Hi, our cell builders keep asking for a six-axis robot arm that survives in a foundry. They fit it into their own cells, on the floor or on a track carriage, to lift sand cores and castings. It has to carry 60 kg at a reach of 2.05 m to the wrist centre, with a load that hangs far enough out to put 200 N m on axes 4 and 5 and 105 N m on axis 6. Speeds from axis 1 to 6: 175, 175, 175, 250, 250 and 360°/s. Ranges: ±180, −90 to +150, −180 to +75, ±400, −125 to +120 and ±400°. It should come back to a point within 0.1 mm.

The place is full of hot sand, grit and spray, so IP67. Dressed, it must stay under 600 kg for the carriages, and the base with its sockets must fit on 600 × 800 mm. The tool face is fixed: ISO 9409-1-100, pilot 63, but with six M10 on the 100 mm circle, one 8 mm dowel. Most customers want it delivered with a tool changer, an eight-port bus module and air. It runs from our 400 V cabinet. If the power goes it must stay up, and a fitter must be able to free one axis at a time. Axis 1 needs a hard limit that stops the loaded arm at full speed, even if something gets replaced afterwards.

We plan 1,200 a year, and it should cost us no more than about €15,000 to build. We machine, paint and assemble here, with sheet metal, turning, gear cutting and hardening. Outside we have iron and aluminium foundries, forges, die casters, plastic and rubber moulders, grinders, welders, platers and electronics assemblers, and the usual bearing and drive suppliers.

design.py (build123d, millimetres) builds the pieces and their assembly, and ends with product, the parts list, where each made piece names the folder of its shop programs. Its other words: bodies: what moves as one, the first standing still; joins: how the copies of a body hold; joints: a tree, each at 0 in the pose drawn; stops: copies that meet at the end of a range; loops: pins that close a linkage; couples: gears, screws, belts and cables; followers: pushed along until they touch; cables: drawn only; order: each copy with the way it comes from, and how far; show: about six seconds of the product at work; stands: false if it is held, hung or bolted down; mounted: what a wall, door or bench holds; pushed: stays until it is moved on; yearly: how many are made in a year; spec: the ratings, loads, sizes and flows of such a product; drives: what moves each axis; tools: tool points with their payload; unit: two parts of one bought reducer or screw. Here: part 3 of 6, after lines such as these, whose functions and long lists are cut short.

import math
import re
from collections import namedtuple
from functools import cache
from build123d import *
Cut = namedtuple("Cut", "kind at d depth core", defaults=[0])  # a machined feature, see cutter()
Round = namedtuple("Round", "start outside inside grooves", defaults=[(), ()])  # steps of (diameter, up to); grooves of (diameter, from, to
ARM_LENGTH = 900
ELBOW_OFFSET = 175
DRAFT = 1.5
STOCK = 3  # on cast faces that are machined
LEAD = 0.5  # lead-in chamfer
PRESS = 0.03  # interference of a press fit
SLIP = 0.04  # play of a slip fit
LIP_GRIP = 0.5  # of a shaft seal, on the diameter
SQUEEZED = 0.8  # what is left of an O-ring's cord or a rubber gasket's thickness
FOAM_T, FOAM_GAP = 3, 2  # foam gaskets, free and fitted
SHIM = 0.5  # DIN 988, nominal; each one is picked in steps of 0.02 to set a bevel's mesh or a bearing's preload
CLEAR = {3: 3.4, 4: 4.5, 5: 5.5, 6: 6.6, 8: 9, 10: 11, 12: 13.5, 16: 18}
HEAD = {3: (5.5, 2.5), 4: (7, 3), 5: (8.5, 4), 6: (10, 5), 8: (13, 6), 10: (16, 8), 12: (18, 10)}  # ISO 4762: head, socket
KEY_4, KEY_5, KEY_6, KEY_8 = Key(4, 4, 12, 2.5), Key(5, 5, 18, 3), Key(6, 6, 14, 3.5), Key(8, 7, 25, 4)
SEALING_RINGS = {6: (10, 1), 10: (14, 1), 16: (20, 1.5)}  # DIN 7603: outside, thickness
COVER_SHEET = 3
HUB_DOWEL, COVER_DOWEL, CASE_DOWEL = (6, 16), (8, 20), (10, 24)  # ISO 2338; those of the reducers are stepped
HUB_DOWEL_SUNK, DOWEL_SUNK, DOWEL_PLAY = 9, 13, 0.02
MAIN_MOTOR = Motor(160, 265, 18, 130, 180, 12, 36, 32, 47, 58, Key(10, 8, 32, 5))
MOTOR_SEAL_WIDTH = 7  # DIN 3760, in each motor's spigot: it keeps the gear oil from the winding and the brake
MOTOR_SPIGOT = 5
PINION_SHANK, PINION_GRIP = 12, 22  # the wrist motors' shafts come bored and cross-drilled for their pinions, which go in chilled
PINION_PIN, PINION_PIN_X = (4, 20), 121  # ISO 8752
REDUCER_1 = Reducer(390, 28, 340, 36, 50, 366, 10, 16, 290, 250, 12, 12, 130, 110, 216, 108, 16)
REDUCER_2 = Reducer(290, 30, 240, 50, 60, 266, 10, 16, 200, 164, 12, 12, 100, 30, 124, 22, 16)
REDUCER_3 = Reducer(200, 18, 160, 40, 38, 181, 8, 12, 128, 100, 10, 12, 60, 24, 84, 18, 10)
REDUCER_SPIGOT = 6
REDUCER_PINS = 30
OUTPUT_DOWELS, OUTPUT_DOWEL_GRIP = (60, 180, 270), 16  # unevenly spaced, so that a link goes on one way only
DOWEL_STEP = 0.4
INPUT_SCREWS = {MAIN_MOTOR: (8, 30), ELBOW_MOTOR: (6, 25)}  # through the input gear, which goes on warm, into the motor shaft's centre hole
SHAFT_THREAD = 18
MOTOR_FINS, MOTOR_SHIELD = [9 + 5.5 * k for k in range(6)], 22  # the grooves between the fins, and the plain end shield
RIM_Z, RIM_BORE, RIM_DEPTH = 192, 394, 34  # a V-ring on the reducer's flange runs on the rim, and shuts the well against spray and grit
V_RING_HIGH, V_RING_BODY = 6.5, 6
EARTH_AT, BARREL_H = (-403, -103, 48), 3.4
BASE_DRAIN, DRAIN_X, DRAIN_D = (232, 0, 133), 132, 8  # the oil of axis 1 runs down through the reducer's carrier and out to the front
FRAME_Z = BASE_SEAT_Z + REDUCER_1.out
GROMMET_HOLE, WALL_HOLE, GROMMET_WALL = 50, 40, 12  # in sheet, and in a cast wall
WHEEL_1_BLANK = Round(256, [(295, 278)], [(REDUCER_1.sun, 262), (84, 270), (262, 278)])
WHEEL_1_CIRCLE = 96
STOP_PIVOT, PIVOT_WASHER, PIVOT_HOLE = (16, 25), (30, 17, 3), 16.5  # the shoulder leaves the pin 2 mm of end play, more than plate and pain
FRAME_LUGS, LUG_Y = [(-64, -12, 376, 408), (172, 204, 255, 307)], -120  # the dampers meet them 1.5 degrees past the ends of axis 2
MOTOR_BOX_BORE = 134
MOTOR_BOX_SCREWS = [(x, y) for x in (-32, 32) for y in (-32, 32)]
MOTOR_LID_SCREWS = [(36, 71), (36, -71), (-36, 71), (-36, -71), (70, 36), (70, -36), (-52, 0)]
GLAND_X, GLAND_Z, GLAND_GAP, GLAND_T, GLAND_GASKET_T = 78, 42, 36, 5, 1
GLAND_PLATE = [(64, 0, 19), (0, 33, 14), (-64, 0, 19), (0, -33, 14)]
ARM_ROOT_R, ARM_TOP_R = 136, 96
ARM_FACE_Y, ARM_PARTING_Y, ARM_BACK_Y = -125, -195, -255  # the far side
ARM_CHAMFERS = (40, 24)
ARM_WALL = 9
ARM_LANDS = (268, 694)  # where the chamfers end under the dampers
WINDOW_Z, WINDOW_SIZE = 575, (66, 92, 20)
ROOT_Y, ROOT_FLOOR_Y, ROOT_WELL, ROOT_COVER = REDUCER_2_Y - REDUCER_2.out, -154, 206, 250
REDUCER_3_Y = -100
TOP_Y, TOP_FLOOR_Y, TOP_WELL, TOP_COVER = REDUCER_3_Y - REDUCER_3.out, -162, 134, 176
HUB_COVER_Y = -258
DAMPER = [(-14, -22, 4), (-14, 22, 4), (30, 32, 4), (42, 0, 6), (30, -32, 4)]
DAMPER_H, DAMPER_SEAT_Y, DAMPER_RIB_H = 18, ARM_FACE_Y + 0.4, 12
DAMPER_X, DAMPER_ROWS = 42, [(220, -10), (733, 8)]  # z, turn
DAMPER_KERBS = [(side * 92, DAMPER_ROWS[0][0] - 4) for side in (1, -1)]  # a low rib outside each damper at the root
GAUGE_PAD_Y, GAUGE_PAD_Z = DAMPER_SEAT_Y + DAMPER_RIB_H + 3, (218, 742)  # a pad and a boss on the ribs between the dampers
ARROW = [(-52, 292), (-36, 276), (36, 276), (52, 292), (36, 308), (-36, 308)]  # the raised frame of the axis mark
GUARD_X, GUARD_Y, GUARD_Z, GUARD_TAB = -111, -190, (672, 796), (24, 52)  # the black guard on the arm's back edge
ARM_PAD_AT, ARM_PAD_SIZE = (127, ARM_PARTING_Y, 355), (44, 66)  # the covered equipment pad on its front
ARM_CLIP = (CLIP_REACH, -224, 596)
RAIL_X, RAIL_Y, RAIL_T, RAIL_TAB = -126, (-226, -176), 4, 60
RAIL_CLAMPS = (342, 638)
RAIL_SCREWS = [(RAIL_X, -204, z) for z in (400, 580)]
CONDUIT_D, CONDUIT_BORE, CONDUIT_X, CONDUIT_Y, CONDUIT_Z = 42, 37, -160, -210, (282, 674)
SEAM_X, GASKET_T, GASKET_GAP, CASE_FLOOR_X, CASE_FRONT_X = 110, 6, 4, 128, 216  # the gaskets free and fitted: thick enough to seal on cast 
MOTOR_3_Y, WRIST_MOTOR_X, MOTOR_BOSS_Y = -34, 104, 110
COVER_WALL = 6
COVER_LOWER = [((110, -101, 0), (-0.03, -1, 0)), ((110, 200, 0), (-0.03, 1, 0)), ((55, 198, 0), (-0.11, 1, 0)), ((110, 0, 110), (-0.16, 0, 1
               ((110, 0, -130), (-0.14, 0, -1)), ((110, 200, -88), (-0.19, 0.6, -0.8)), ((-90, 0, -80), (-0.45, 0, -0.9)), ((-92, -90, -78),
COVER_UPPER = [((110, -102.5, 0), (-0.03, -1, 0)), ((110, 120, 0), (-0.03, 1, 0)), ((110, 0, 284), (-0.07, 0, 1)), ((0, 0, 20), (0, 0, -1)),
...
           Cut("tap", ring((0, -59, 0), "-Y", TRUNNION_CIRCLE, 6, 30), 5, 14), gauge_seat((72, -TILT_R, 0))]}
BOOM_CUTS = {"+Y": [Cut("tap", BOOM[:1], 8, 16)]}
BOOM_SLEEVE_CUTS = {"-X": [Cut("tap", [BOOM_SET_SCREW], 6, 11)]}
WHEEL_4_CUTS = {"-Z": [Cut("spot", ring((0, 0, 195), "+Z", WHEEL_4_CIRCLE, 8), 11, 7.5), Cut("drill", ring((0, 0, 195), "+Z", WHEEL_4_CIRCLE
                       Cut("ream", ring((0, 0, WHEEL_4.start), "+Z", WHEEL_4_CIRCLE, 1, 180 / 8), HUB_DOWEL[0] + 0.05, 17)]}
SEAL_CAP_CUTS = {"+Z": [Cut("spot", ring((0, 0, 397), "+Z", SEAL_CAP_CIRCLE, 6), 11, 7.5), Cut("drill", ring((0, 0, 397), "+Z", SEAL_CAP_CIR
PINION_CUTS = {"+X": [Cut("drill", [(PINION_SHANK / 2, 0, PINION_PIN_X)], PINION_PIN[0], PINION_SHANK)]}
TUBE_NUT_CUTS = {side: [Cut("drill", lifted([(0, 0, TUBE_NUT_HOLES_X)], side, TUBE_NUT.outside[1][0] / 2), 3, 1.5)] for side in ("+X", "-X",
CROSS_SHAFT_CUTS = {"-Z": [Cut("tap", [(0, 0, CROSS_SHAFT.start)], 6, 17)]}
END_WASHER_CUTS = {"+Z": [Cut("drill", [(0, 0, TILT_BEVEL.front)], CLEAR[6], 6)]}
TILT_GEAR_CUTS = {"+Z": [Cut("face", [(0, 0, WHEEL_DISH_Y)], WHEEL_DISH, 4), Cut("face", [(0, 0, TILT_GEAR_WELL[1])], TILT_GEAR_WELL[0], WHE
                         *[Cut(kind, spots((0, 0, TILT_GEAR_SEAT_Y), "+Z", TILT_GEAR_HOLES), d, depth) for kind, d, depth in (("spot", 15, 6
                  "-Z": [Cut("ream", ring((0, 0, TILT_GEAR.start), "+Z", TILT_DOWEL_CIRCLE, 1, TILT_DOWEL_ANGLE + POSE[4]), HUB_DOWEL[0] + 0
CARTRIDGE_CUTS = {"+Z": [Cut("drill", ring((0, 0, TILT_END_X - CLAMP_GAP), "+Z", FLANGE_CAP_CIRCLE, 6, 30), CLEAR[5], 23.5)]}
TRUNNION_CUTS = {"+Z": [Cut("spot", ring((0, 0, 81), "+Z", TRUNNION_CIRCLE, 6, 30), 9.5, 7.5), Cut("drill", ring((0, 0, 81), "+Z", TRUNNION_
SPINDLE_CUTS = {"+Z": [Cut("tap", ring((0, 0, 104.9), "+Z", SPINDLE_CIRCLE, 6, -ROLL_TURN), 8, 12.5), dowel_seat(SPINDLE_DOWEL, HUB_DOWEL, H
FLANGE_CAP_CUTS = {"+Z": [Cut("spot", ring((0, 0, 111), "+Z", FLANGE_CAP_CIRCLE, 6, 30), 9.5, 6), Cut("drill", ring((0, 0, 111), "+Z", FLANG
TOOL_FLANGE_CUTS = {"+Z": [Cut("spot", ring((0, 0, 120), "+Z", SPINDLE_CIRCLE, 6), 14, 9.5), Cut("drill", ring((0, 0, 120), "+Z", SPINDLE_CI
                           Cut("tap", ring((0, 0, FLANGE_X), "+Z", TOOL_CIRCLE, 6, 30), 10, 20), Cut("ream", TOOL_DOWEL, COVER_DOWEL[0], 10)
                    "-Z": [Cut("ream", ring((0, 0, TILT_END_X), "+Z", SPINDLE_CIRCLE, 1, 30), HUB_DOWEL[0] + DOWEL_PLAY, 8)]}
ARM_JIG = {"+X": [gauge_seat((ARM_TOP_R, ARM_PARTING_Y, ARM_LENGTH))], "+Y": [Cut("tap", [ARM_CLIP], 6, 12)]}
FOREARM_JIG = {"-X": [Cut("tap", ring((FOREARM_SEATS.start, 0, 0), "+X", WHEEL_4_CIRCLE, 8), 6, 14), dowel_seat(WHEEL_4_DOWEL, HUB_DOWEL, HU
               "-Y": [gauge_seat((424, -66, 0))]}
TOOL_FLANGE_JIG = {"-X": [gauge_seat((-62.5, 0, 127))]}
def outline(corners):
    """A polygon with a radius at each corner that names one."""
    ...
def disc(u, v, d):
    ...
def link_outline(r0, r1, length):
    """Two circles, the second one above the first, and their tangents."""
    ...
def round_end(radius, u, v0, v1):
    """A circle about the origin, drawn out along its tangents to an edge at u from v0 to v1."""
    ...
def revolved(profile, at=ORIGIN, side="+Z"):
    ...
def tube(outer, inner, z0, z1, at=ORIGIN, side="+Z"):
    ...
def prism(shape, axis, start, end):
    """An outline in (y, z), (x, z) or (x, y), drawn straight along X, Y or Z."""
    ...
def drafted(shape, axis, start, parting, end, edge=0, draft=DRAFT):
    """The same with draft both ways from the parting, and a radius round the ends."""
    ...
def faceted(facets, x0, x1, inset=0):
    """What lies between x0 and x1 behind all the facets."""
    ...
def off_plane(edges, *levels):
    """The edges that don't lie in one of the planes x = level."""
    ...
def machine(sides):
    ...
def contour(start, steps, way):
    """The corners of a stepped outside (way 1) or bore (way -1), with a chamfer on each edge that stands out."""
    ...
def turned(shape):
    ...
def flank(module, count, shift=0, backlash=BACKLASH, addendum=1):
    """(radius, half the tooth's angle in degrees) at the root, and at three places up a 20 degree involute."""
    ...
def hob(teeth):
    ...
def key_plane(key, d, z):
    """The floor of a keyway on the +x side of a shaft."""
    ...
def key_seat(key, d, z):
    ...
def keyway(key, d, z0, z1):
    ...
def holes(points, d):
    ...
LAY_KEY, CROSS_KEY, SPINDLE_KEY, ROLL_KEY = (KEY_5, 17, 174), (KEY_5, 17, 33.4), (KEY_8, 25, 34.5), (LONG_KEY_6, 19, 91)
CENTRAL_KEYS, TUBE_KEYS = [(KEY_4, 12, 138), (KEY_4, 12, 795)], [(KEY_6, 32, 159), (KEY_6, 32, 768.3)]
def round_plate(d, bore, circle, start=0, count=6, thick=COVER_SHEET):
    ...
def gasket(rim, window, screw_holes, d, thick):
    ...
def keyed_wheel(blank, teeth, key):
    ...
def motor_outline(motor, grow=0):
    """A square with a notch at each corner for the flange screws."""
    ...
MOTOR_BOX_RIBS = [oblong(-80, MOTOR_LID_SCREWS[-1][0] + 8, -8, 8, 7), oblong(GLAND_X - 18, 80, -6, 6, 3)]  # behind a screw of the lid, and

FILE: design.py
def make_lid_gasket():
    with BuildSketch() as window:
        Circle(MOTOR_BOX_BORE / 2)
        add(outline(MOTOR_BOX_RIBS[0]), mode=Mode.SUBTRACT)
    return gasket(motor_outline(MAIN_MOTOR, -1), window.sketch, MOTOR_LID_SCREWS, CLEAR[5], FOAM_T)


GLAND_HOLES = [(y, z - GLAND_Z) for _, y, z in GLAND_SCREWS]


def make_gland_plate():
    with BuildPart() as plate:
        with BuildSketch():
            add(outline(GLAND_PLATE))
            holes(GLAND_HOLES, CLEAR[5])
            holes([(GLAND_GAP / 2, 0)], 20)  # M20 x 1.5
            holes([(-GLAND_GAP / 2, 0)], 16)  # M16 x 1.5
        extrude(amount=GLAND_T)
    return plate.part


def make_gland_gasket():
    return gasket(outline(GLAND_PLATE), SlotCenterToCenter(GLAND_GAP, 24), GLAND_HOLES, CLEAR[5], GLAND_GASKET_T)


# ======== Lower arm ========
def arm_beam(inset):
    """The eight-sided beam between the two hubs, or the room inside it."""
    with BuildPart() as beam:
        add(drafted(link_outline(ARM_ROOT_R - inset, ARM_TOP_R - inset, ARM_LENGTH), "Y", ARM_BACK_Y + inset, ARM_PARTING_Y, ARM_FACE_Y - inset))
        for end, size in zip((-1, 0), ARM_CHAMFERS):
            chamfer(beam.faces().sort_by(Axis.Y)[end].edges(), size - 0.6 * inset)
        fillet([e for e in beam.edges().filter_by(Plane.XZ) if abs(e.center().Y - ARM_PARTING_Y) > 1], 10)
    return beam.part

@cache
def arm_outside():
    with BuildPart() as arm:
        add(drafted(link_outline(ARM_ROOT_R - 3, ARM_TOP_R - 3, ARM_LENGTH), "Y", ARM_PARTING_Y, ARM_PARTING_Y, DAMPER_SEAT_Y, edge=5, draft=4))
        low, high = ARM_LANDS
        add(prism([(-110, low - 3), (-200, low + 15), (-200, high - 15), (-110, high + 3)], "X", -150, 150), mode=Mode.SUBTRACT)
        add(arm_beam(0))
        add(revolved([(0, 0), (210, 0), (216, 14), (0, 14)], (0, TOP_Y + STOCK, ARM_LENGTH), "+Y"), mode=Mode.SUBTRACT)
        for z, d in ((0, ROOT_COVER), (ARM_LENGTH, TOP_COVER)):
            add(drafted(disc(0, z, d + 6), "Y", HUB_COVER_Y - STOCK, ARM_PARTING_Y, ARM_PARTING_Y))
        for x, y, z in RAIL_SCREWS:
            add(drafted(oblong(x - 4, x + 30, z - 14, z + 14, 5), "Y", y - 14, ARM_PARTING_Y, y + 14, edge=3))
        for z, turn in DAMPER_ROWS:  # a rib between each pair of dampers takes the blow off their screws
            half = [(DAMPER_X + DAMPER[0][0] - 1 - v * math.tan(math.radians(turn)), z + v, 3) for v in (-25, 25)]
            add(drafted(half + [(-x, *rest) for x, *rest in half[::-1]], "Y", ARM_FACE_Y, ARM_FACE_Y, DAMPER_SEAT_Y + DAMPER_RIB_H, edge=2))
        for x, z in DAMPER_KERBS:
            add(drafted(oblong(x - 5, x + 5, z - 20, z + 20, 4), "Y", ARM_FACE_Y, ARM_FACE_Y, DAMPER_SEAT_Y + 2.5, draft=20))
        for pad in (oblong(-15, 15, GAUGE_PAD_Z[0] - 20, GAUGE_PAD_Z[0] + 13, 4), disc(0, GAUGE_PAD_Z[1], 22)):
            add(drafted(pad, "Y", GAUGE_PAD_Y - 4, GAUGE_PAD_Y - 4, GAUGE_PAD_Y, draft=5))
        add(drafted(ARROW, "Y", ARM_FACE_Y, ARM_FACE_Y, ARM_FACE_Y + 1.5, draft=20))
        with BuildSketch(mode=Mode.PRIVATE) as field:
            add(outline(ARROW))
            offset(amount=-3.5, kind=Kind.INTERSECTION)
        add(drafted(field.sketch, "Y", ARM_FACE_Y + 0.3, ARM_FACE_Y + 2, ARM_FACE_Y + 2, draft=20), mode=Mode.SUBTRACT)
        (x, y, z), (wide, long) = ARM_PAD_AT, ARM_PAD_SIZE
        add(drafted(oblong(x - 20, x + STOCK, z - long / 2 - 4, z + long / 2 + 4, 4), "Y", y - wide / 2 - 2, y, y + wide / 2 + 2, edge=2))
    return arm.part


@cache
def arm_room():
    w, h, r = WINDOW_SIZE
    with BuildPart() as room:
        add(arm_beam(ARM_WALL))
        add(prism(oblong(-150, 150, 60, ARM_LENGTH - 118, 0), "Y", -300, -100), mode=Mode.INTERSECT)
        add(tube(ROOT_COVER + 4, 0, 100, 300, ORIGIN, "-Y"), mode=Mode.SUBTRACT)
        for z, floor, well, bore in ((0, ROOT_FLOOR_Y, ROOT_WELL, REDUCER_2.spigot), (ARM_LENGTH, TOP_FLOOR_Y, TOP_WELL, REDUCER_3.spigot)):
            add(revolved([(0, 120), (bore - 6, 120), (bore - 6, 2 - floor), (well + 30, 2 - floor, 10), (well + 30, 222, 10), (well, 238), (well, 266), (0, 266)], (0, 0, z), "-Y"))
        add(prism(oblong(-32, 32, -240, -176, 18), "Z", 60, ARM_LENGTH - 40))  # the harness's way into the hubs
        add(prism(oblong(-w / 2, w / 2, WINDOW_Z - h / 2, WINDOW_Z + h / 2, r), "Y", -150, ARM_FACE_Y + 5))
        add(revolved([(0, -30), (22, -30), (18, 0), (0, 0)], ARM_CLIP, "+Y"), mode=Mode.SUBTRACT)  # the harness clip's post
    return room.part


def make_lower_arm():
    with BuildPart() as arm:
        add(arm_outside())
        add(arm_room(), mode=Mode.SUBTRACT)
        machine(ARM_CUTS)
        machine(ARM_JIG)
    return arm.part


def make_root_cover():
    return round_plate(ROOT_COVER, GROMMET_HOLE, ROOT_COVER - 22)


def make_elbow_cover():
    return round_plate(TOP_COVER, GROMMET_HOLE, TOP_COVER - 22)


def make_damper():
    with BuildPart() as damper:
        add(drafted(DAMPER, "Z", 0, 0, DAMPER_H, edge=2, draft=3))
        add(revolved([(0, 0), (6.6, 0), (7, 11), (14, 11), (15, DAMPER_H), (0, DAMPER_H)]), mode=Mode.SUBTRACT)
    return damper.part


def make_pad_cover():
    with BuildPart() as cover:
        with BuildSketch():
            RectangleRounded(*ARM_PAD_SIZE, 5)
            holes(ARM_PAD_HOLES, CLEAR[5])
        extrude(amount=COVER_SHEET)
    return cover.part


def make_edge_guard():
    """A leaf beside the arm with one tab bent onto its face; built flat on the leaf, x from the elbow end down."""
    t, length, (wide, high) = COVER_SHEET, GUARD_Z[1] - GUARD_Z[0], GUARD_TAB
    width = DAMPER_SEAT_Y + t - GUARD_Y
    with BuildPart() as guard:
        add(prism([(0, 0, 8), (length, 0, 8), (length, width - 12, 8), (0, width - 12)], "Z", 0, t))
        add(prism([(10, 0), (width, 0, 2 * t), (width, high), (width - t, high), (width - t, t, t), (10, t)], "X", 0, wide))
        fillet(guard.edges().filter_by(Axis.Y).group_by(Axis.Z)[-1], 6)
        machine({"+Y": [Cut("drill", [(wide / 2, width, x - GUARD_X) for x, _, _ in GUARD_SCREWS], CLEAR[5], t + 1)],
                 "+Z": [Cut("drill", [(x, width / 2 - 6, t) for x in (50, 90)], 12, t + 1)]})
    return guard.part


def make_conduit_rail():
    """A strip along the arm with two tabs bent up; built flat on the strip, x along it."""
    width, t = RAIL_Y[1] - RAIL_Y[0], RAIL_T
    with BuildPart() as rail:
        with BuildSketch() as strip:
            add(outline(oblong(RAIL_CLAMPS[0] - RAIL_TAB / 2, RAIL_CLAMPS[1] + RAIL_TAB / 2, 0, width - 3 * t, 0)))
            fillet(strip.vertices().group_by(Axis.Y)[0], 6)
            holes([(z, y - RAIL_Y[0]) for _, y, z in RAIL_SCREWS], CLEAR[8])
        extrude(amount=t)
        for x in RAIL_CLAMPS:
            add(prism([(10, 0), (width, 0, 2 * t), (width, RAIL_TAB), (width - t, RAIL_TAB), (width - t, t, t), (10, t)], "X", x - RAIL_TAB / 2, x + RAIL_TAB / 2))
            machine({"+Y": [Cut("drill", [(x, width, RAIL_X - CONDUIT_X + s) for s in (-9, 9)], CLEAR[6], t + 1)]})
        fillet(rail.edges().filter_by(Axis.Y).group_by(Axis.Z)[-1], 6)
    return rail.part


# ======== Arm housing ========
def screw_pockets(radius, x0, x1, draft=DRAFT):
    """A slot from each screw of the rear cover outward, widening toward the rear."""
    slots = []
    for y, z, angle in COVER_SCREWS:
        wide = radius + (x1 - x0) * math.tan(math.radians(draft))
        with BuildSketch() as slot:
            with Locations(Pos(y, z) * Rot(0, 0, angle) * Pos(30, 0)):
                SlotCenterToCenter(60, 2 * wide)
        slots.append(drafted(slot.sketch, "X", x0, x0, x1, draft=draft) if draft else prism(slot.sketch, "X", x0, x1))
    return slots


def ear_outline(grow=0):
    return round_end(EAR_R + grow, SEAM_X + 8, -118 - grow, EAR_R + 4 + grow)


@cache
def housing_outside():
    front, ear_face = CASE_FRONT_X + STOCK, MOTOR_3_Y + STOCK
    with BuildPart() as housing:
        for facets, x0, radius in ((CASE_UPPER, SEAM_X, 12), (CASE_LOWER, SEAM_X, 12), (KEEL, SEAM_X + 5, 10)):
            with BuildPart() as body:
                add(faceted(facets, x0, 400))
                fillet(off_plane(body.edges(), x0, front), radius)
        add(prism(ear_outline(), "Y", REDUCER_3_Y - STOCK, ear_face))
        with BuildSketch(mode=Mode.PRIVATE) as root_fillet:
            add(outline(oblong(SEAM_X - EAR_ROOT_R, SEAM_X, ear_face, ear_face + EAR_ROOT_R, 0)))
            holes([(SEAM_X - EAR_ROOT_R, ear_face + EAR_ROOT_R)], 2 * EAR_ROOT_R)
        add(prism(root_fillet.sketch, "Z", CASE_BOTTOM_Z, ELBOW_OFFSET) & prism(ear_outline(), "Y", MOTOR_3_Y, 0))
        for at in WRIST_MOTORS_AT:
            add(tube(102, 0, -10, STOCK, at, "-X") & prism(oblong(-100, MOTOR_BOSS_Y, 0, 300, 0), "X", 90, 120))
        for x, y, z in PLATE_SCREWS[1:]:
            add(drafted(oblong(y - 22, y + STOCK + 2, z - 15, z + 15, 5), "X", SEAM_X, SEAM_X, x + 14))
        add(drafted(disc(*COVER_SCREWS[0][:2], 36), "X", SEAM_X, SEAM_X, SEAM_X + 30, edge=6))
        for z0, z1, x in HOUSING_LUGS:
            add(drafted(oblong(LUG_Y, -88, z0, z1, 5), "X", SEAM_X, SEAM_X, x, edge=2))
        add(drafted(oblong(LUG_Y, -105, *HOUSING_LUGS[1][:2], 5), "X", LUG_REAR_X, SEAM_X, SEAM_X, edge=2))
    return housing.part


@cache
def housing_room():
    with BuildPart() as room:
        add(faceted(CASE_LOWER, SEAM_X - 5, 400, 10))
        add(faceted(KEEL, SEAM_X + 10, 400, 12))
        add(prism(oblong(-120, 118, CASE_BOTTOM_Z, 200, 20), "X", 90, 300), mode=Mode.SUBTRACT)  # the gear case
        add(prism(oblong(-120, MOTOR_3_Y + 8, -150, 0, 0), "X", 90, SEAM_X + 22), mode=Mode.SUBTRACT)  # the ear's root
        add(screw_pockets(11, 90, SEAM_X + 24, 0), mode=Mode.SUBTRACT)
        with BuildSketch(mode=Mode.PRIVATE) as well:
            add(outline(CASE_WELL))
            holes(NOSE_SCREWS, 29)
            holes(NOSE_DOWELS, 24)
        add(prism(well.sketch.faces().sort_by(SortBy.AREA)[-1], "X", CASE_FLOOR_X + 2, CASE_FRONT_X + 10))
        add([prism(disc(x, z, EAR_CORING_D), "Y", REDUCER_3_Y + 20, MOTOR_3_Y + EAR_ROOT_R) for x, z in EAR_CORINGS])
        add(revolved([(0, -108), (154, -108), (154, -58), (104, -58), (104, -26), (0, -26)], ORIGIN, "+Y"))
    return room.part


def make_arm_housing():
    with BuildPart() as housing:
        add(housing_outside())
        add(housing_room(), mode=Mode.SUBTRACT)
        machine(HOUSING_CUTS)
    return housing.part


def cover_body(inset, front):
    lip = SEAM_X - GASKET_GAP - COVER_LIP
    with BuildPart() as body:
        for facets in (COVER_LOWER, COVER_UPPER):
            with BuildPart() as half:
                add(faceted(facets, -300, front, inset))
                fillet(off_plane(half.edges(), front), 11 - inset)
        with BuildPart(mode=Mode.SUBTRACT):
            add(screw_pockets(9 + inset, -200, front + 1 if inset else lip))
            if not inset:  # a boss of stock on each screw's seat
                add([revolved([(0, -1), (COVER_SEAT[0] - 0.5, -1), (COVER_SEAT[0] - 1, SEAT_STOCK), (0, SEAT_STOCK)], at, "-X") for at in REAR_SEATS], mode=Mode.SUBTRACT)
    return body.part


@cache
def rear_cover_outside():
    with BuildPart() as cover:
        add(cover_body(0, SEAM_X - GASKET_GAP + STOCK))
        for rib, sides in ((COVER_LUG, COVER_LUG_Y), (COVER_RIB, COVER_RIB_Y)):
            add(prism(rib, "Y", *sides) & drafted(oblong(*sides, -150, 0, 0), "X", -100, SEAM_X, SEAM_X, draft=1.1))
        add(revolved([(0, SEAT_STOCK), (16.5, SEAT_STOCK), (19, 12), (0, 12)], EAR_POCKET, "-X"), mode=Mode.SUBTRACT)
    return cover.part


@cache
def rear_cover_room():
    with BuildPart() as room:
        add(cover_body(COVER_WALL, SEAM_X + 8))
        add(prism(ear_outline(GASKET_GAP + COVER_WALL), "Y", -106, EAR_GASKET_Y[1] + 2), mode=Mode.SUBTRACT)  # a collar bears on the ear's gasket
        add(prism(ear_outline(GASKET_GAP), "Y", -106, -60))
        add(tube(24, 0, -8, COVER_WALL, EAR_POCKET, "+X"), mode=Mode.SUBTRACT)
    return room.part


def make_rear_cover():
    with BuildPart() as cover:
        add(rear_cover_outside())
        add(rear_cover_room(), mode=Mode.SUBTRACT)
        machine(REAR_COVER_CUTS)
    return cover.part


def make_cover_gasket():
    """Its two ends lie against the ear, where the ear's gasket butts on them and closes the ring."""
    rim = [(-101, -130, 10), (144, -130, 10), (200, -88, 10), (200, 110, 10), (120, 110, 10), (120, 284, 10), (-101, 284, 10)]
    low, high = -117, EAR_R + 4
    with BuildPart() as seal:
        with BuildSketch():
            add(outline(rim))
            with BuildSketch(mode=Mode.SUBTRACT):
                add(outline(rim))
                offset(amount=-6.5)
                holes([(y, z) for y, z, _ in COVER_SCREWS], 28)
                add(outline(oblong(-110, EAR_GASKET_Y[1] + 2, low - 10, high + 20, 0)), mode=Mode.SUBTRACT)
            add(outline(oblong(-110, MOTOR_3_Y + 5, low, high, 0)), mode=Mode.SUBTRACT)
            holes([(y, z) for y, z, _ in COVER_SCREWS], 10.5)
        extrude(amount=GASKET_T)
    return seal.part


def make_ear_gasket():
    with BuildPart() as seal:
        with BuildSketch():
            add(ear_outline(GASKET_T))
            add([ear_outline(), outline(oblong(SEAM_X - GASKET_GAP, SEAM_X + 20, -150, 150, 0))], mode=Mode.SUBTRACT)
        extrude(amount=EAR_GASKET_Y[1] - EAR_GASKET_Y[0])
    return seal.part


@cache
def nose_outside():
    rear = CASE_FRONT_X - STOCK
    with BuildPart() as nose:
        add(drafted(NOSE_FLANGE, "X", rear, rear, NOSE_FLANGE_X, edge=4))
        add(revolved(NOSE_BODY, (0, 0, ELBOW_OFFSET), "+X"))
        add(drafted(oblong(-42, 42, 56, 130, 26), "X", 230, 230, 378, edge=8, draft=5))  # the rib underneath
        add(drafted(oblong(-32, 32, 240, HOLDER_Z + 4.5, 8), "X", 230, 230, 374, edge=3, draft=1))  # the conduit holder's pad
        add(drafted(oblong(NOSE_CLIP[1] - 5, -70, NOSE_CLIP[2] - 36, NOSE_CLIP[2] + 18, 8), "X", rear, rear, 374, edge=3, draft=1))  # the harness clip's
    return nose.part


@cache
def nose_room():
    with BuildPart() as room:
        add(revolved(NOSE_ROOM, (0, 0, ELBOW_OFFSET), "+X"))
        add([tube(20, 0, -24, 0, (HOLDER_SCREWS[0], 0, HOLDER_Z)), tube(20, 0, -22, 0, NOSE_CLIP, "-Y")], mode=Mode.SUBTRACT)  # bosses keep these holes out of the oil
    return room.part


def make_nose():
    with BuildPart() as nose:
        add(nose_outside())
        add(nose_room(), mode=Mode.SUBTRACT)
        machine(NOSE_CUTS)
    return nose.part


def drilled(shape, cuts, teeth=None):
    with BuildPart() as body:
        add(turned(shape))
        if teeth:
            hob(teeth)
        machine(cuts)
    return body.part


def shaft(shape, keys=(), teeth=None):
    with BuildPart() as body:
        add(turned(shape))
        if teeth:
            hob(teeth)
        for key in keys:
            key_seat(*key)
    return body.part


def make_seal_cap():
    return drilled(SEAL_CAP, SEAL_CAP_CUTS)


def make_axis_4_pinion():
    return drilled(PINION_BLANKS[PINION_4], PINION_CUTS, PINION_4)


def make_axis_5_pinion():
    return drilled(PINION_BLANKS[PINION_5], PINION_CUTS, PINION_5)


def make_axis_6_pinion():
    return drilled(PINION_BLANKS[PINION_6], PINION_CUTS, PINION_6)


def make_layshaft():
    return shaft(LAYSHAFT, [LAY_KEY], LAY_PINION)


def make_layshaft_wheel():
    return keyed_wheel(LAY_WHEEL_BLANK, LAY_WHEEL, KEY_5)


def make_axis_4_wheel():
    return drilled(WHEEL_4_BLANK, WHEEL_4_CUTS, WHEEL_4)


def make_axis_5_wheel():
    return keyed_wheel(WHEEL_5_BLANK, WHEEL_5, KEY_6)


def make_axis_6_wheel():
    return keyed_wheel(WHEEL_6_BLANK, WHEEL_6, KEY_4)


def make_drive_tube():
    return shaft(DRIVE_TUBE, TUBE_KEYS)


def make_tube_nut():
    with BuildPart() as nut:
        add(drilled(TUBE_NUT, TUBE_NUT_CUTS))
        add(tube(TUBE_THREAD[0], 0, *TUBE_THREAD[2:]), mode=Mode.SUBTRACT)
    return nut.part


def make_central_shaft():
    return shaft(CENTRAL_SHAFT, CENTRAL_KEYS)


# ======== Forearm ========
@cache
def forearm_outside():
    thick, wide, high = JOINT_FLANGE
    with BuildPart() as forearm:
        add(revolved(FOREARM_BODY, ORIGIN, "+X"))
        for s in (1, -1):  # a flat on each side
            add(prism([(462, s * 70), (480, s * FOREARM_FLAT), (668, s * FOREARM_FLAT), (686, s * 70)], "Z", -50, 50), mode=Mode.SUBTRACT)
        add(drafted(oblong(JOINT_X - thick - 4, JOINT_X + 4, -high - 2, high + 2, 5), "Y", -wide, 0, wide, edge=2))
        with BuildPart():  # the tube flares out to the wrist's width
            add(drafted(oblong(640, JOINT_X - 8, -44, 44, 8), "Y", 3 - wide, 0, wide - 3, draft=3))
            for s in (1, -1):
                split(bisect_by=Plane((690, s * 50, 0), z_dir=(-0.62, s * 0.78, 0)), keep=Keep.BOTTOM)
    return forearm.part


@cache
def forearm_room():
    return revolved(FOREARM_ROOM, ORIGIN, "+X")


def make_forearm():
    start, steps, bore, grooves = FOREARM_SEATS
    end = steps[-1][1]
    with BuildPart() as forearm:
        add(forearm_outside())
        add(forearm_room(), mode=Mode.SUBTRACT)
        add(revolved([(0, 180), (0, bore[0][1]), *contour(start, bore + [(0, end)], -1)[2::-1], *contour(start, steps, 1)[:-2], steps[-1], (150, end), (150, 180)], ORIGIN, "+X"), mode=Mode.SUBTRACT)
        for d, x0, x1 in grooves:
            add(tube(d + 10, d, x0, x1, ORIGIN, "+X"), mode=Mode.SUBTRACT)
        machine(FOREARM_CUTS)
        machine(FOREARM_JIG)
    return forearm.part


def make_seal_sleeve():
    return turned(SEAL_SLEEVE)


# ======== Wrist ========
@cache
def fork_outside():
    with BuildPart() as fork:
        add(drafted(round_end(FORK_R, FORK_X - 5, -FORK_REAR_HALF, FORK_REAR_HALF), "Y", -FORK_Y - STOCK, 0, FORK_Y + STOCK))
        add(prism(FORK_THROAT, "Y", -FORK_GAP, FORK_GAP), mode=Mode.SUBTRACT)
    return fork.part


@cache
def fork_room():
    with BuildPart() as room:
        add(revolved([(0, -114), (39, -114), (39, -38), (91, -38, 6), (91, 38, 6), (39, 38), (39, 114), (0, 114)], (CROSS_X, 0, 0), "+Y"))
        add(revolved([(0, FORK_X - 10), (92, FORK_X - 10), (92, CROSS_X - 26), (70, CROSS_X - 16), (0, CROSS_X - 16)], ORIGIN, "+X"))
        add(prism(oblong(-20, 20, -45, 45, 5), "X", FORK_X + 8, CROSS_X))
        for side in ("+Y", "-Y"):
            add(revolved([(0, 58), (TILT_SEAL_D - 2 * STOCK, 58), (TILT_SEAL_D - 2 * STOCK, FORK_FLOOR_Y + STOCK), (134, FORK_FLOOR_Y + STOCK), (136, 114), (0, 114)], ORIGIN, side))
    return room.part


def make_wrist_fork():
    with BuildPart() as fork:
        add(fork_outside())
        add(fork_room(), mode=Mode.SUBTRACT)
        machine(FORK_CUTS)
    return fork.part


def wrist_cover_outlines():
    with BuildSketch() as shield:
        add(round_end(FORK_R - 2, WRIST_COVER_STEP_X, -66, 66))
        fillet(shield.vertices().group_by(Axis.X)[0], 12)
    return shield.sketch, outline(oblong(FORK_X + 2, -60, -60, 60, 14))


def make_wrist_gasket():
    with BuildSketch() as rim:
        add(wrist_cover_outlines())
    with BuildSketch() as window:
        add([disc(x, 0, d) for x, d, _, _ in WRIST_POCKETS] + [disc(x, z, COVER_DOWEL[0] + 0.5) for x, z in WRIST_COVER_DOWELS])
    return gasket(rim.sketch, window.sketch, WRIST_COVER_SCREWS, CLEAR[5], WRIST_GASKET_T)


@cache
def wrist_cover_outside():
    (low, high), (shield, tail), (wide, long) = WRIST_COVER_T, wrist_cover_outlines(), SYNC_SIZE
    with BuildPart() as cover:
        add(drafted(shield, "Z", -2, -2, high, edge=6, draft=3))
        add(drafted(tail, "Z", -2, -2, low, edge=2, draft=3))
        add(drafted(oblong(SYNC_X - wide / 2 - 6, SYNC_X + wide / 2 + 1, -long / 2 - 6, long / 2 + 6, 5), "Z", low, low, SYNC_Z, draft=3))  # keeps the sync plate's holes out of the oil
        fillet(cover.edges(Select.LAST).filter_by_position(Axis.Z, low - 0.1, low + 0.1), 2)
        add(revolved([(0, low), (134, low), (132, high), (72, high + 3), (60, high + 5, 6), (36, high + 5), (33, high + 7), (0, high + 7)]))
    return cover.part


def make_wrist_cover():
    with BuildPart() as cover:
        add(wrist_cover_outside())
        machine(WRIST_COVER_CUTS)
    return cover.part


def make_sync_plate():
    with BuildPart() as plate:
        with BuildSketch():
            RectangleRounded(*SYNC_SIZE, 4)
            holes([(0, y) for _, y in SYNC_HOLES], CLEAR[4])
        extrude(amount=COVER_SHEET)
    return plate.part


@cache
def tilt_outside():
    with BuildPart() as housing:
        add(revolved([(0, -52), (2 * TILT_R, -44, 30), (2 * TILT_R, TILT_SEAM_X + 10), (0, TILT_SEAM_X + 10)], ORIGIN, "+X"))
        add(tube(TILT_BOSS_D, 0, -TILT_Y - 10, TILT_Y + 10, ORIGIN, "+Y"))
        add(drafted(oblong(-60, TILT_SEAM_X + 4, -TILT_Y - 4, TILT_Y + 4, 0), "Z", -70, 0, 70), mode=Mode.INTERSECT)
    return housing.part


@cache
def tilt_room():
    with BuildPart() as room:
        add(revolved(TILT_ROOM, ORIGIN, "+X"))
        add(tube(ROLL_PORT - 2 * STOCK, 0, 20, TILT_Y + 10, ORIGIN, "-Y"))
    return room.part

def make_tilt_housing():
    with BuildPart() as housing:
        add(tilt_outside())
        add(tilt_room(), mode=Mode.SUBTRACT)
        machine(TILT_CUTS)
    return housing.part


def make_cross_shaft():
    with BuildPart() as cross_shaft:
        add(shaft(CROSS_SHAFT, [CROSS_KEY], CROSS_PINION))
        machine(CROSS_SHAFT_CUTS)
    return cross_shaft.part


def make_end_washer():
    return drilled(END_WASHER, END_WASHER_CUTS)


def make_cross_spacer():
    return turned(CROSS_SPACER)


def make_cup_spacer():
    return turned(CUP_SPACER)


def make_idler():
    return shaft(IDLER_BLANK, teeth=IDLER)


def make_idler_pin():
    return turned(IDLER_PIN)


def make_tilt_gear():
    return drilled(TILT_GEAR, TILT_GEAR_CUTS, WRIST_WHEEL)


def make_trunnion():
    return drilled(TRUNNION, TRUNNION_CUTS)


def make_roll_wheel():
    return keyed_wheel(ROLL_WHEEL, WRIST_WHEEL, KEY_6)


def make_spindle_cartridge():
    return drilled(CARTRIDGE, CARTRIDGE_CUTS)


def make_spindle():
    with BuildPart() as spindle:
        add(shaft(SPINDLE, [SPINDLE_KEY]))
        machine(SPINDLE_CUTS)
    return spindle.part


def make_flange_cap():
    return drilled(FLANGE_CAP, FLANGE_CAP_CUTS)


def make_tool_flange():
    return drilled(TOOL_FLANGE, {**TOOL_FLANGE_CUTS, **TOOL_FLANGE_JIG})


# ======== Dress ========
MODULE_SCREWS = [(MODULE_AT[0] + s * (MODULE_SIZE[0] / 2 - 7), *MODULE_AT[1:]) for s in (1, -1)]
VALVE_SCREWS = spots(VALVE_AT, "+Y", [(0, 12), (0, -12)])


def make_valve_plate():
    y, t = PLATE_Y, PLATE_T
    with BuildPart() as plate:
        add(prism([(PLATE_X[0], PLATE_HEM_Z, 6), (PLATE_X[1], PLATE_HEM_Z), (PLATE_X[1], 250, 6), (150, PLATE_TOP, 6), (PLATE_X[0], PLATE_TOP, 6)], "Y", y, y + t))
        add(prism([(y, PLATE_HEM_Z), (y, SHELF_Z, 2 * t), (SHELF_Y, SHELF_Z), (SHELF_Y, SHELF_Z + t), (y + t, SHELF_Z + t, t), (y + t, PLATE_HEM_Z)], "X", SHELF_X, PLATE_X[1]))
        fillet(plate.edges().filter_by(Axis.Z).group_by(Axis.Y)[-1], 6)
        for x0, x1, z1 in ((-50, -14, 228), (-116, -76, 178)):  # windows
            add(prism(oblong(x0, x1, 152, z1, 4), "Y", y, y + t), mode=Mode.SUBTRACT)
        machine({"+Y": [Cut("drill", lifted(PLATE_SCREWS + BOOM[:1], "+Y", t), CLEAR[8], t), Cut("tap", VALVE_SCREWS + [STRAP_ON_PLATE], 6, t)],
                 "+Z": [Cut("tap", MODULE_SCREWS + [STRAP_ON_SHELF], 6, t)]})
    return plate.part


def make_conduit_boom():
    with BuildPart() as boom:
        with BuildLine() as path:
            corners = [Vector(p) for p in BOOM]
            here = corners[0]
            for before, corner, after in zip(corners, corners[1:], corners[2:]):
                come, go = (corner - before).normalized(), (after - corner).normalized()
                short = BOOM_BEND * math.tan(math.radians(come.get_angle(go) / 2))
                Line(here, corner - come * short)
                here = corner + go * short
                TangentArc(corner - come * short, here, tangent=come)
            Line(here, corners[-1])
        with BuildSketch(facing(BOOM[0], "-Y")):
            Circle(BOOM_D / 2)
        sweep(path=path.wire())
        machine(BOOM_CUTS)
    return boom.part


def make_boom_sleeve():
    return drilled(BOOM_SLEEVE, BOOM_SLEEVE_CUTS)


# ======== Bought: motors (flange on z = 0, shaft toward -z) ========
def motor_sizes(motor):
    """Bore of the case, bearing diameter and width, and the heights at which the winding and the brake end."""
    return motor.square * 0.8, motor.shaft * 2, motor.shaft / 2, motor.length * 0.66, motor.length * 0.82


@cache
def motor_case(motor):
    s, length = motor.square, motor.length
    bore, race, wide, _, _ = motor_sizes(motor)
    with BuildPart() as case:
        with BuildSketch():
            RectangleRounded(s, s, s / 10)
            holes(ring(ORIGIN, "+Z", motor.circle, 4, 45), CLEAR[motor.screw])
        extrude(amount=motor.flange)
        extrude(motor_outline(motor), amount=length)
        add(turned(Round(-MOTOR_SPIGOT, [(motor.pilot - SLIP, 1)])))
        add(revolved([(0, -MOTOR_SPIGOT), (motor.shaft + 0.2, -MOTOR_SPIGOT), (motor.shaft + 0.2, 4), (race, 4), (race, 4 + wide), (bore, 4 + wide), (bore, length - 6 - wide),
                      (race, length - 6 - wide), (race, length - 6), (motor.shaft + 6, length - 6), (motor.shaft + 6, length), (0, length)]), mode=Mode.SUBTRACT)
        add(tube(motor.seal, 0, -MOTOR_SPIGOT, MOTOR_SEAL_WIDTH - MOTOR_SPIGOT), mode=Mode.SUBTRACT)
        if motor is MAIN_MOTOR:
            with BuildSketch(Plane.XY.offset(motor.flange)):  # cooling fins; two sides keep a wide plain band
                for start, fins in ((0, MOTOR_FINS), (90, MOTOR_FINS[2:])):
                    with PolarLocations(s / 2, 2, start):
                        with Locations(*[(0, side * fin) for fin in fins for side in (1, -1)]):
                            Rectangle(12, 3)
            extrude(amount=length - motor.flange - MOTOR_SHIELD - 2, mode=Mode.SUBTRACT)
            with BuildSketch(Plane.XY.offset(length - MOTOR_SHIELD)):  # the end shield's seam
                add(motor_outline(motor, 1))
                add(motor_outline(motor, -1), mode=Mode.SUBTRACT)
            extrude(amount=1, mode=Mode.SUBTRACT)
            with GridLocations(s, 0.55 * s, 2, 2):  # slots in the flange's edge, to lever the motor off
                Box(12, 20, 8, align=(Align.CENTER, Align.CENTER, Align.MIN), mode=Mode.SUBTRACT)
            add([tube(5, 0, -12, 0, (x, y, length)) for x, y in MOTOR_BOX_SCREWS], mode=Mode.SUBTRACT)
        high = GLAND_Z + 10 if motor is MAIN_MOTOR else 10
        add([prism(oblong(-9, 9, y - 7, y + 7, 2), "Z", length - 2, length + high) for y in (GLAND_GAP / 2, -GLAND_GAP / 2)])  # keyed plugs for power and resolver
    return case.part


@cache
def motor_stator(motor):
    bore, _, wide, top, _ = motor_sizes(motor)
    low, head = 8 + wide, motor.square / 10
    return revolved([(0.6 * bore, low + head), (0.66 * bore, low, 2), (0.9 * bore, low, 2), (0.94 * bore, low + head), (bore, low + head), (bore, top - head),
                     (0.94 * bore, top - head), (0.9 * bore, top, 2), (0.66 * bore, top, 2), (0.6 * bore, top - head)])


@cache
def motor_rotor(motor):
    bore, _, wide, top, _ = motor_sizes(motor)
    d, head, rear = motor.shaft, motor.square / 10, motor.length - 6
    with BuildPart() as rotor:
        add(turned(Round(-motor.reach, [(d, 0), (d - SLIP, 4.05 + wide), (d + 4, 8 + wide + head), (0.6 * bore - 2, top - head), (d + 4, rear - wide - 0.05), (d - SLIP, rear)])))
        if motor.key:
            with BuildSketch(key_plane(motor.key, d, 1 + motor.key.length / 2 - motor.reach)):
                SlotOverall(motor.key.length, motor.key.width - SLIP)
            extrude(amount=motor.key.height)
            add(tube(INPUT_SCREWS[motor][0], 0, -motor.reach, SHAFT_THREAD - motor.reach), mode=Mode.SUBTRACT)
        else:
            add(tube(PINION_SHANK, 0, -motor.reach, PINION_GRIP - motor.reach), mode=Mode.SUBTRACT)
            add(tube(PINION_PIN[0], 0, -d, d, (0, 0, WRIST_MOTOR_X - PINION_PIN_X), "+X"), mode=Mode.SUBTRACT)
    return rotor.part


@cache
def motor_brake(motor):
    bore, _, _, top, end = motor_sizes(motor)
    return turned(Round(top + 3, [(bore, end - 9), (0.8 * bore, end - 4), (bore, end)], [(motor.shaft + 4.4, end)]))


@cache
def motor_resolver(motor):
    _, race, wide, _, end = motor_sizes(motor)
    return tube(race + 8, motor.shaft + 5, end + 3, motor.length - 6 - wide)


def motor_seal(motor, at):
    return at * seat((0, 0, MOTOR_SEAL_WIDTH - MOTOR_SPIGOT), "-Z") * lip_seal(motor.shaft, motor.seal, MOTOR_SEAL_WIDTH)


@cache
def motor_bearing(motor):
    _, race, wide, _, _ = motor_sizes(motor)
    return tube(race, motor.shaft, 0, wide)


def motor_bearings(motor, places):
    return [at * Pos(0, 0, z) * motor_bearing(motor) for at in places for z in (4, motor.length - 6 - motor.shaft / 2)]


# ======== Bought: cycloidal reducers (the case's seat on z = 0, output toward +z) ========
def reducer_levels(reducer):
    """Where the carrier's rear plate starts, and where the room for the discs starts and ends."""
    return 11 - reducer.back, 23 - reducer.back, reducer.out - 2 * reducer.out_screw - 4


def reducer_case(reducer):
    rear, low, high = reducer_levels(reducer)
    bore = reducer.carrier + 20
    with BuildPart() as case:
        add(turned(Round(rear, [(reducer.pilot - SLIP, 0), (reducer.outer, reducer.flange), (reducer.pilot, reducer.out - 4)], [(bore, reducer.out - 4)])))
        add([tube(CLEAR[reducer.screw], 0, 0, reducer.flange, p) for p in ring(ORIGIN, "+Z", reducer.circle, reducer.count)], mode=Mode.SUBTRACT)
        add(tube(CASE_DOWEL[0] + DOWEL_PLAY, 0, 0, DOWEL_SUNK, *case_dowel(reducer)), mode=Mode.SUBTRACT)
        add([tube(6, 0, low + 1, high - 1, p) for p in ring(ORIGIN, "+Z", bore - 1, REDUCER_PINS)])
    return case.part


def reducer_carrier(reducer):
    rear, low, high = reducer_levels(reducer)
    d = reducer.carrier
    with BuildPart() as carrier:
        add(turned(Round(rear, [(d - SLIP, low + 0.05), (d + 4, high - 0.05), (d - SLIP, reducer.out), (reducer.spigot - SLIP, reducer.out + REDUCER_SPIGOT)])))
        add(tube(d + 10, 0, low + 1, high - 1), mode=Mode.SUBTRACT)
        add([tube(0.16 * d, 0, low, high, p) for p in ring(ORIGIN, "+Z", reducer.cranks, 3, 60)])
        add([tube(0.11 * d, 0, rear, high + 2, p) for p in ring(ORIGIN, "+Z", reducer.cranks, 3)], mode=Mode.SUBTRACT)
        add(tube(reducer.bore, 0, rear, reducer.out + 10 if reducer is REDUCER_1 else low + 2), mode=Mode.SUBTRACT)
        add([tube(reducer.out_screw, 0, high + 3, reducer.out, p) for p in output_holes(reducer)], mode=Mode.SUBTRACT)
        add([tube(reducer.dowel + DOWEL_PLAY, 0, reducer.out - OUTPUT_DOWEL_GRIP - 1, reducer.out, p) for p in output_dowels(reducer)], mode=Mode.SUBTRACT)
        if reducer is REDUCER_1:
            add(tube(DRAIN_D, 0, high - 2, reducer.out, (DRAIN_X, 0, 0)), mode=Mode.SUBTRACT)
    return carrier.part


def output_holes(reducer):
    return ring(ORIGIN, "+Z", reducer.out_circle, reducer.out_count, 180 / reducer.out_count)


@cache
def reducer_disc(reducer):
    """Drawn on centre and clear of the pins"""
    _, low, high = reducer_levels(reducer)
    d = reducer.carrier
    with BuildPart() as lobed:
        with BuildSketch():
            Circle(d / 2 + 6)
            holes(ring(ORIGIN, "+Z", 1.03 * d + 12, REDUCER_PINS - 1), 0.08 * d)
            holes(ring(ORIGIN, "+Z", reducer.cranks, 3, 60), 0.16 * d + 6)
            holes(ring(ORIGIN, "+Z", reducer.cranks, 3), 0.16 * d)
            holes([ORIGIN], reducer.bore + 10)
        extrude(amount=(high - low) / 2 - 1.2)
    return lobed.part


def reducer_discs(reducer, at):
    _, low, high = reducer_levels(reducer)
    return [at * Pos(0, 0, z) * Rot(0, 0, turn) * reducer_disc(reducer) for z, turn in ((low + 1, 0), ((low + high) / 2 + 0.2, 120))]


@cache
def reducer_crank(reducer):
    rear, low, high = reducer_levels(reducer)
    d = reducer.carrier
    return turned(Round(-reducer.back, [(reducer.cranks - reducer.sun - 0.6, rear - 1), (0.11 * d, low + 1), (0.16 * d, high - 1), (0.11 * d, high + 2)]))


def reducer_cranks(reducer, at):
    return [at * Pos(p) * reducer_crank(reducer) for p in ring(ORIGIN, "+Z", reducer.cranks, 3)]


@cache
def reducer_bearing(reducer):
    return tube(reducer.carrier + 20, reducer.carrier, 0, 12)


def reducer_bearings(reducer, at):
    rear, _, high = reducer_levels(reducer)
    return [at * Pos(0, 0, z) * reducer_bearing(reducer) for z in (rear, high)]


def reducer_seal(reducer, at):
    return at * Pos(0, 0, reducer.out - 4.5) * Rot(180, 0, 0) * lip_seal(reducer.carrier, reducer.carrier + 20, 7)


def input_gear(reducer, motor, start):
    end = -reducer.back - 2
    with BuildPart() as gear:
        add(turned(Round(start, [(motor.shaft + 16, end + 1.5), (reducer.sun, 12 - reducer.back)])))
        add([tube(motor.shaft - PRESS, 0, start, end), tube(CLEAR[INPUT_SCREWS[motor][0]], 0, end, 0)], mode=Mode.SUBTRACT)
        keyway(motor.key, motor.shaft, start, end)
    return gear.part


def input_screw(reducer, motor, at):
    return at * Pos(0, 0, 12 - reducer.back) * screw(*INPUT_SCREWS[motor])


def make_hollow_input_gear():
    (rear, low, _), top = reducer_levels(REDUCER_1), FRAME_Z - WHEEL_1_BLANK.inside[0][1]
    sun, bore = REDUCER_1.sun, REDUCER_1.bore
    with BuildPart() as gear:
        add(turned(Round(top, [(sun - SLIP, rear - 0.8), (bore + 6, rear - 0.05), (bore - SLIP, low + 1.05), (bore + 6, low + 4)], [(84, low + 4)])))
        add([tube(6, 0, top, top + 14, p) for p in ring(ORIGIN, "+Z", WHEEL_1_CIRCLE, 6)], mode=Mode.SUBTRACT)
    return gear.part


# ======== Bought: standard parts ========
def socket(across, top, depth):
    with BuildSketch(Plane.XY.offset(top)) as hexagon:
        RegularPolygon(across / 2, 6, major_radius=False)
    extrude(hexagon.sketch, amount=-depth, mode=Mode.SUBTRACT)


def hexagon(across, z0, z1):
    with BuildSketch() as sketch:
        RegularPolygon(across / 2, 6, major_radius=False)
    return prism(sketch.sketch, "Z", z0, z1)


def headed(d, length, head, high, across):
    with BuildPart() as fastener:
        add(revolved([(0, -length), (d - 1.2, -length), (d, 0.6 - length), (d, 0), (head, 0), (head, 0.9 * high), (head - 0.18 * high, high), (0, high)]))
        socket(across, high, 0.55 * high)
    return fastener.part


@cache
def screw(d, length):
    return headed(d, length, HEAD[d][0], d, HEAD[d][1])


def screws(link, points, side, grip, d, length):
    return [link * at * screw(d, length) for at in seats(points, side, grip)]


@cache
def oil_plug(d):
    return headed(d, 0.75 * d, d + 5, 3, d / 2)


@cache
def make_magnetic_plug():
    with BuildPart() as plug:
        add(turned(Round(-12, [(16, 0), (21, 3)])))
        add(hexagon(17, 3, 18))
    return plug.part


@cache
def sealing_ring(d):
    outside, thick = SEALING_RINGS[d]
    return tube(outside, d + 0.2, 0, thick)


def plugs(places, d):
    return [at * Pos(0, 0, SEALING_RINGS[d][1]) * oil_plug(d) for at in places]


@cache
def spring_pin(d, length):
    with BuildPart() as pin:
        add(revolved([(0.6 * d, -length), (0.8 * d, -length), (d, 0.18 * d - length), (d, -0.18 * d), (0.8 * d, 0), (0.6 * d, 0)]))
        add(prism(oblong(0, d, -0.06 * d, 0.06 * d, 0), "Z", -length, 0), mode=Mode.SUBTRACT)
    return pin.part


def make_earth_terminal():
    with BuildPart() as terminal:
        add([tube(12, 6.4, 0, 1), prism(oblong(4, 12.8, -2.4, 2.4, 0), "Z", 0, 1)])
        add(revolved([(3.6, 12.2), (5.4, 12.2), (5.4, 13), (6.7, 13), (6.7, 26.5), (3.6, 26.5)], (0, 0, BARREL_H), "+X"))
    return terminal.part


def make_relief_valve():
    with BuildPart() as valve:
        add(turned(Round(-12, [(16, 0), (18, 16)])))
        add(hexagon(20, 0, 6))
    return valve.part


@cache
def make_retaining_screw():
    return headed(5, 10, 12, 2.8, 3)


def make_set_screw():
    with BuildPart() as grub:
        add(turned(Round(-8, [(6, 0)])))
        socket(3, 0, 3.5)
    return grub.part


def make_shoulder_screw():
    with BuildPart() as pivot:
        add(turned(Round(-18, [(12, 0), STOP_PIVOT, (24, STOP_PIVOT[1] + 11)])))
        socket(8, STOP_PIVOT[1] + 11, 6)
    return pivot.part


def make_pivot_washer():
    outside, bore, thick = PIVOT_WASHER
    return tube(outside, bore, 0, thick)


@cache
def dowel(d, length):
    return turned(Round(0, [(d, length)]))


@cache
def stepped_dowel(d, length):
    head, shoulder = d - DOWEL_STEP, length / 2 - LEAD
    return revolved([(0, 0), (d - 2 * LEAD, 0), (d, LEAD), (d, shoulder - LEAD), (head, shoulder), (head, length - 2 * LEAD), (head - 2 * LEAD, length), (0, length)])


@cache
def parallel_key(key):
    with BuildPart() as part:
        with BuildSketch():
            SlotOverall(key.length - SLIP, key.width - SLIP)
        extrude(amount=key.height)
    return part.part


def keyed(at, key, d, z):
    return at * Location(key_plane(key, d, z)) * parallel_key(key)


@cache
def circlip(groove, outer, thick):
    with BuildPart() as clip:
        with BuildSketch():
            Circle(outer / 2)
            Circle(groove / 2, mode=Mode.SUBTRACT)
            Rectangle(min(5, 0.25 * groove), outer, align=(Align.CENTER, Align.MAX), mode=Mode.SUBTRACT)
            holes([polar((groove + outer) / 4, -90 + s * 1200 / (groove + outer)) for s in (1, -1)], min(2.5, 1.7 * thick))
        extrude(amount=thick)
    return clip.part


@cache
def race(bore, outer, width, which):
    """One ring of a rolling bearing; the rolling parts are a ridge on the inner one"""
    mid, ball = (bore + outer) / 2, min((outer - bore) / 8, width / 4)
    d, edge, play = (bore, mid - ball, 0) if which == "inner" else (outer, mid + 0.1, 0.1)
    ridge = [(mid + play, width / 2 + ball), (mid + 2 * ball + play, width / 2), (mid + play, width / 2 - ball)]
    if which == "inner":
        ridge = [(edge, width / 2 + ball), *ridge, (edge, width / 2 - ball)]
    return revolved([(d, 0), (d, width), (edge, width), *ridge, (edge, 0)])


@cache
def taper_ring(size, which):
    """The cone, its back on z = 0, or the cup of a taper roller bearing; the rollers are part of the cone"""
    front, wide, narrow = size.width - size.cup, size.outer - 5, size.outer - 10
    if which == "outer":
        return revolved([(wide + SLIP, front), (size.outer, front), (size.outer, size.width), (narrow + SLIP, size.width)])
    end = size.cone - 1
    return revolved([(size.bore, 0), (size.bore + 10, 0), (wide, front), (wide - 5 * (end - front) / size.cup, end), (size.bore + 6, size.cone), (size.bore, size.cone)])


@cache
def needle_cup(bore, outer, width):
    return tube(outer, bore + SLIP, 0, width)


@cache
def shim(bore, outer):
    return tube(outer, bore + 0.1, 0, SHIM)


def make_lock_nut():
    outer, width = LOCK_NUT
    with BuildPart() as nut:
        add(revolved([(NUT_THREAD[0], 0), (outer, 0), (outer, width - 3), (outer - 12, width), (NUT_THREAD[0], width)]))
        with PolarLocations(outer / 2, 4):
            Box(8, 10, 2 * width, mode=Mode.SUBTRACT)
    return nut.part


@cache
def lip_seal(d, outer, width, dust_lip=False):
    """Air side on z = 0. Lip and rim are drawn as they are before fitting."""
    d, h = d - 2 * LIP_GRIP, outer - d + 2.5 * LIP_GRIP
    section = [(0.93, 0), (1, 0.1), (1, 0.9), (0.93, 1), (0.72, 1), (0.72, 0.28), (0.35, 0.28), (0.4, 0.95), (0.23, 0.95), (0, 0.72), (0.2, 0.28)]
    section += [(0.03, 0.06), (0.08, 0)] if dust_lip else [(0.2, 0)]
    return revolved([(d + a * h, b * width) for a, b in section])


def make_v_ring():
    """Its back on z = 0. Bore and lip are drawn a little into what they press on."""
    d, wide, face = REDUCER_1.outer - 3 * LIP_GRIP, 2 * V_RING_HIGH, FRAME_Z - RIM_Z + LIP_GRIP
    return revolved([(d, 0), (d + wide, 0), (d + wide, V_RING_BODY - 1), (d + 4, V_RING_BODY - 1), (d + wide + 2, face - 0.8), (d + wide + 1, face), (d, V_RING_BODY)])


@cache
def o_ring(bore, thick):
    with BuildPart() as seal:
        Torus((bore + thick) / 2, thick / 2)
    return seal.part


def pilot_ring(flange, pilot, thick=None):
    """The O-ring round a pilot, under the flange that squeezes it."""
    thick = thick or cord(pilot)
    return flange * Pos(0, 0, -SQUEEZED * thick / 2) * o_ring(pilot, thick)


@cache
def bevel_gear(gear):
    """Straight teeth toward the apex at the origin, the hub toward +z."""
    m, cone = gear.module, math.atan2(gear.count, gear.mate)
    reach, virtual = m * math.hypot(gear.count, gear.mate) / 2, gear.count / math.cos(cone)
    small = 1 - gear.face / reach

    def on_back(height, k=1):
        return 2 * k * (reach * math.sin(cone) + height * math.cos(cone)), k * (reach * math.cos(cone) - height * math.sin(cone))

    profile = [(math.tan(cone + math.atan((r - m * virtual / 2) / reach)), angle / math.cos(cone)) for r, angle in flank(m, virtual, addendum=1.15)]
    profile = profile[profile[1][0] - profile[0][0] < 0.001:]
    heel, toe = on_back(max(-3 * m, (gear.hub - m * gear.count) / 2 / math.cos(cone)) if gear.count < gear.mate else -3 * m), on_back(-2 * m, small)
    web = [(heel[0] - 8, heel[1] + 5), (gear.hub, heel[1] + 5)] if heel[0] > gear.hub + 20 else [(gear.hub, heel[1] + 1)]
    with BuildPart() as wheel:
        front = [(gear.bore, gear.front), (0, gear.front), (0, toe[1])] if gear.blind else [(gear.bore, max(gear.front, toe[1])), (toe[0] - 0.5, max(gear.front, toe[1]))]
        add(revolved([*front, toe, on_back(m, small), on_back(m), heel, *web, (gear.hub, gear.back), (gear.bore, gear.back)]))
        with BuildPart(mode=Mode.PRIVATE) as gap:
            corners = profile + [(slope, 360 / gear.count - angle) for slope, angle in profile[::-1]]
            far = [Vector(*polar(slope, angle), 1) * on_back(-2 * m)[1] for slope, angle in corners]
            add(Solid(Shell([Face(Wire.make_polygon(side)) for side in [far, *[(ORIGIN, b, a) for a, b in zip(far, far[1:] + far[:1])]]])))
        with PolarLocations(0, gear.count):
            add(gap.part, mode=Mode.SUBTRACT)
        if gear.key:
            keyway(gear.key, gear.bore, gear.front if gear.blind else 0, gear.back)
    return wheel.part


def make_tilt_bevel_pinion():
    with BuildPart() as pinion:
        add(bevel_gear(TILT_PINION._replace(bore=TUBE_THREAD[0] + DOWEL_PLAY, key=None)))  # its wheel's odd count leaves a gap for the tooth over the key
        add(tube(TILT_PINION.bore, 0, TILT_PINION_STEP, TILT_PINION.back), mode=Mode.SUBTRACT)
        keyway(TILT_PINION.key, TILT_PINION.bore, TILT_PINION_STEP + 1, TILT_PINION.back)
    return pinion.part


def make_cross_mitre_gear():
    with BuildPart() as mitre:
        add(bevel_gear(CROSS_MITRE))
        add([tube(CLEAR[6], 0, 0, CROSS_MITRE.front), tube(MITRE_SEAT[0], 0, 0, MITRE_SEAT[1])], mode=Mode.SUBTRACT)
    return mitre.part


def make_roll_bevel_pinion():
    with BuildPart() as pinion:
        add(bevel_gear(ROLL_PINION))
        add(shaft(ROLL_SHAFT, [ROLL_KEY]))
    return pinion.part
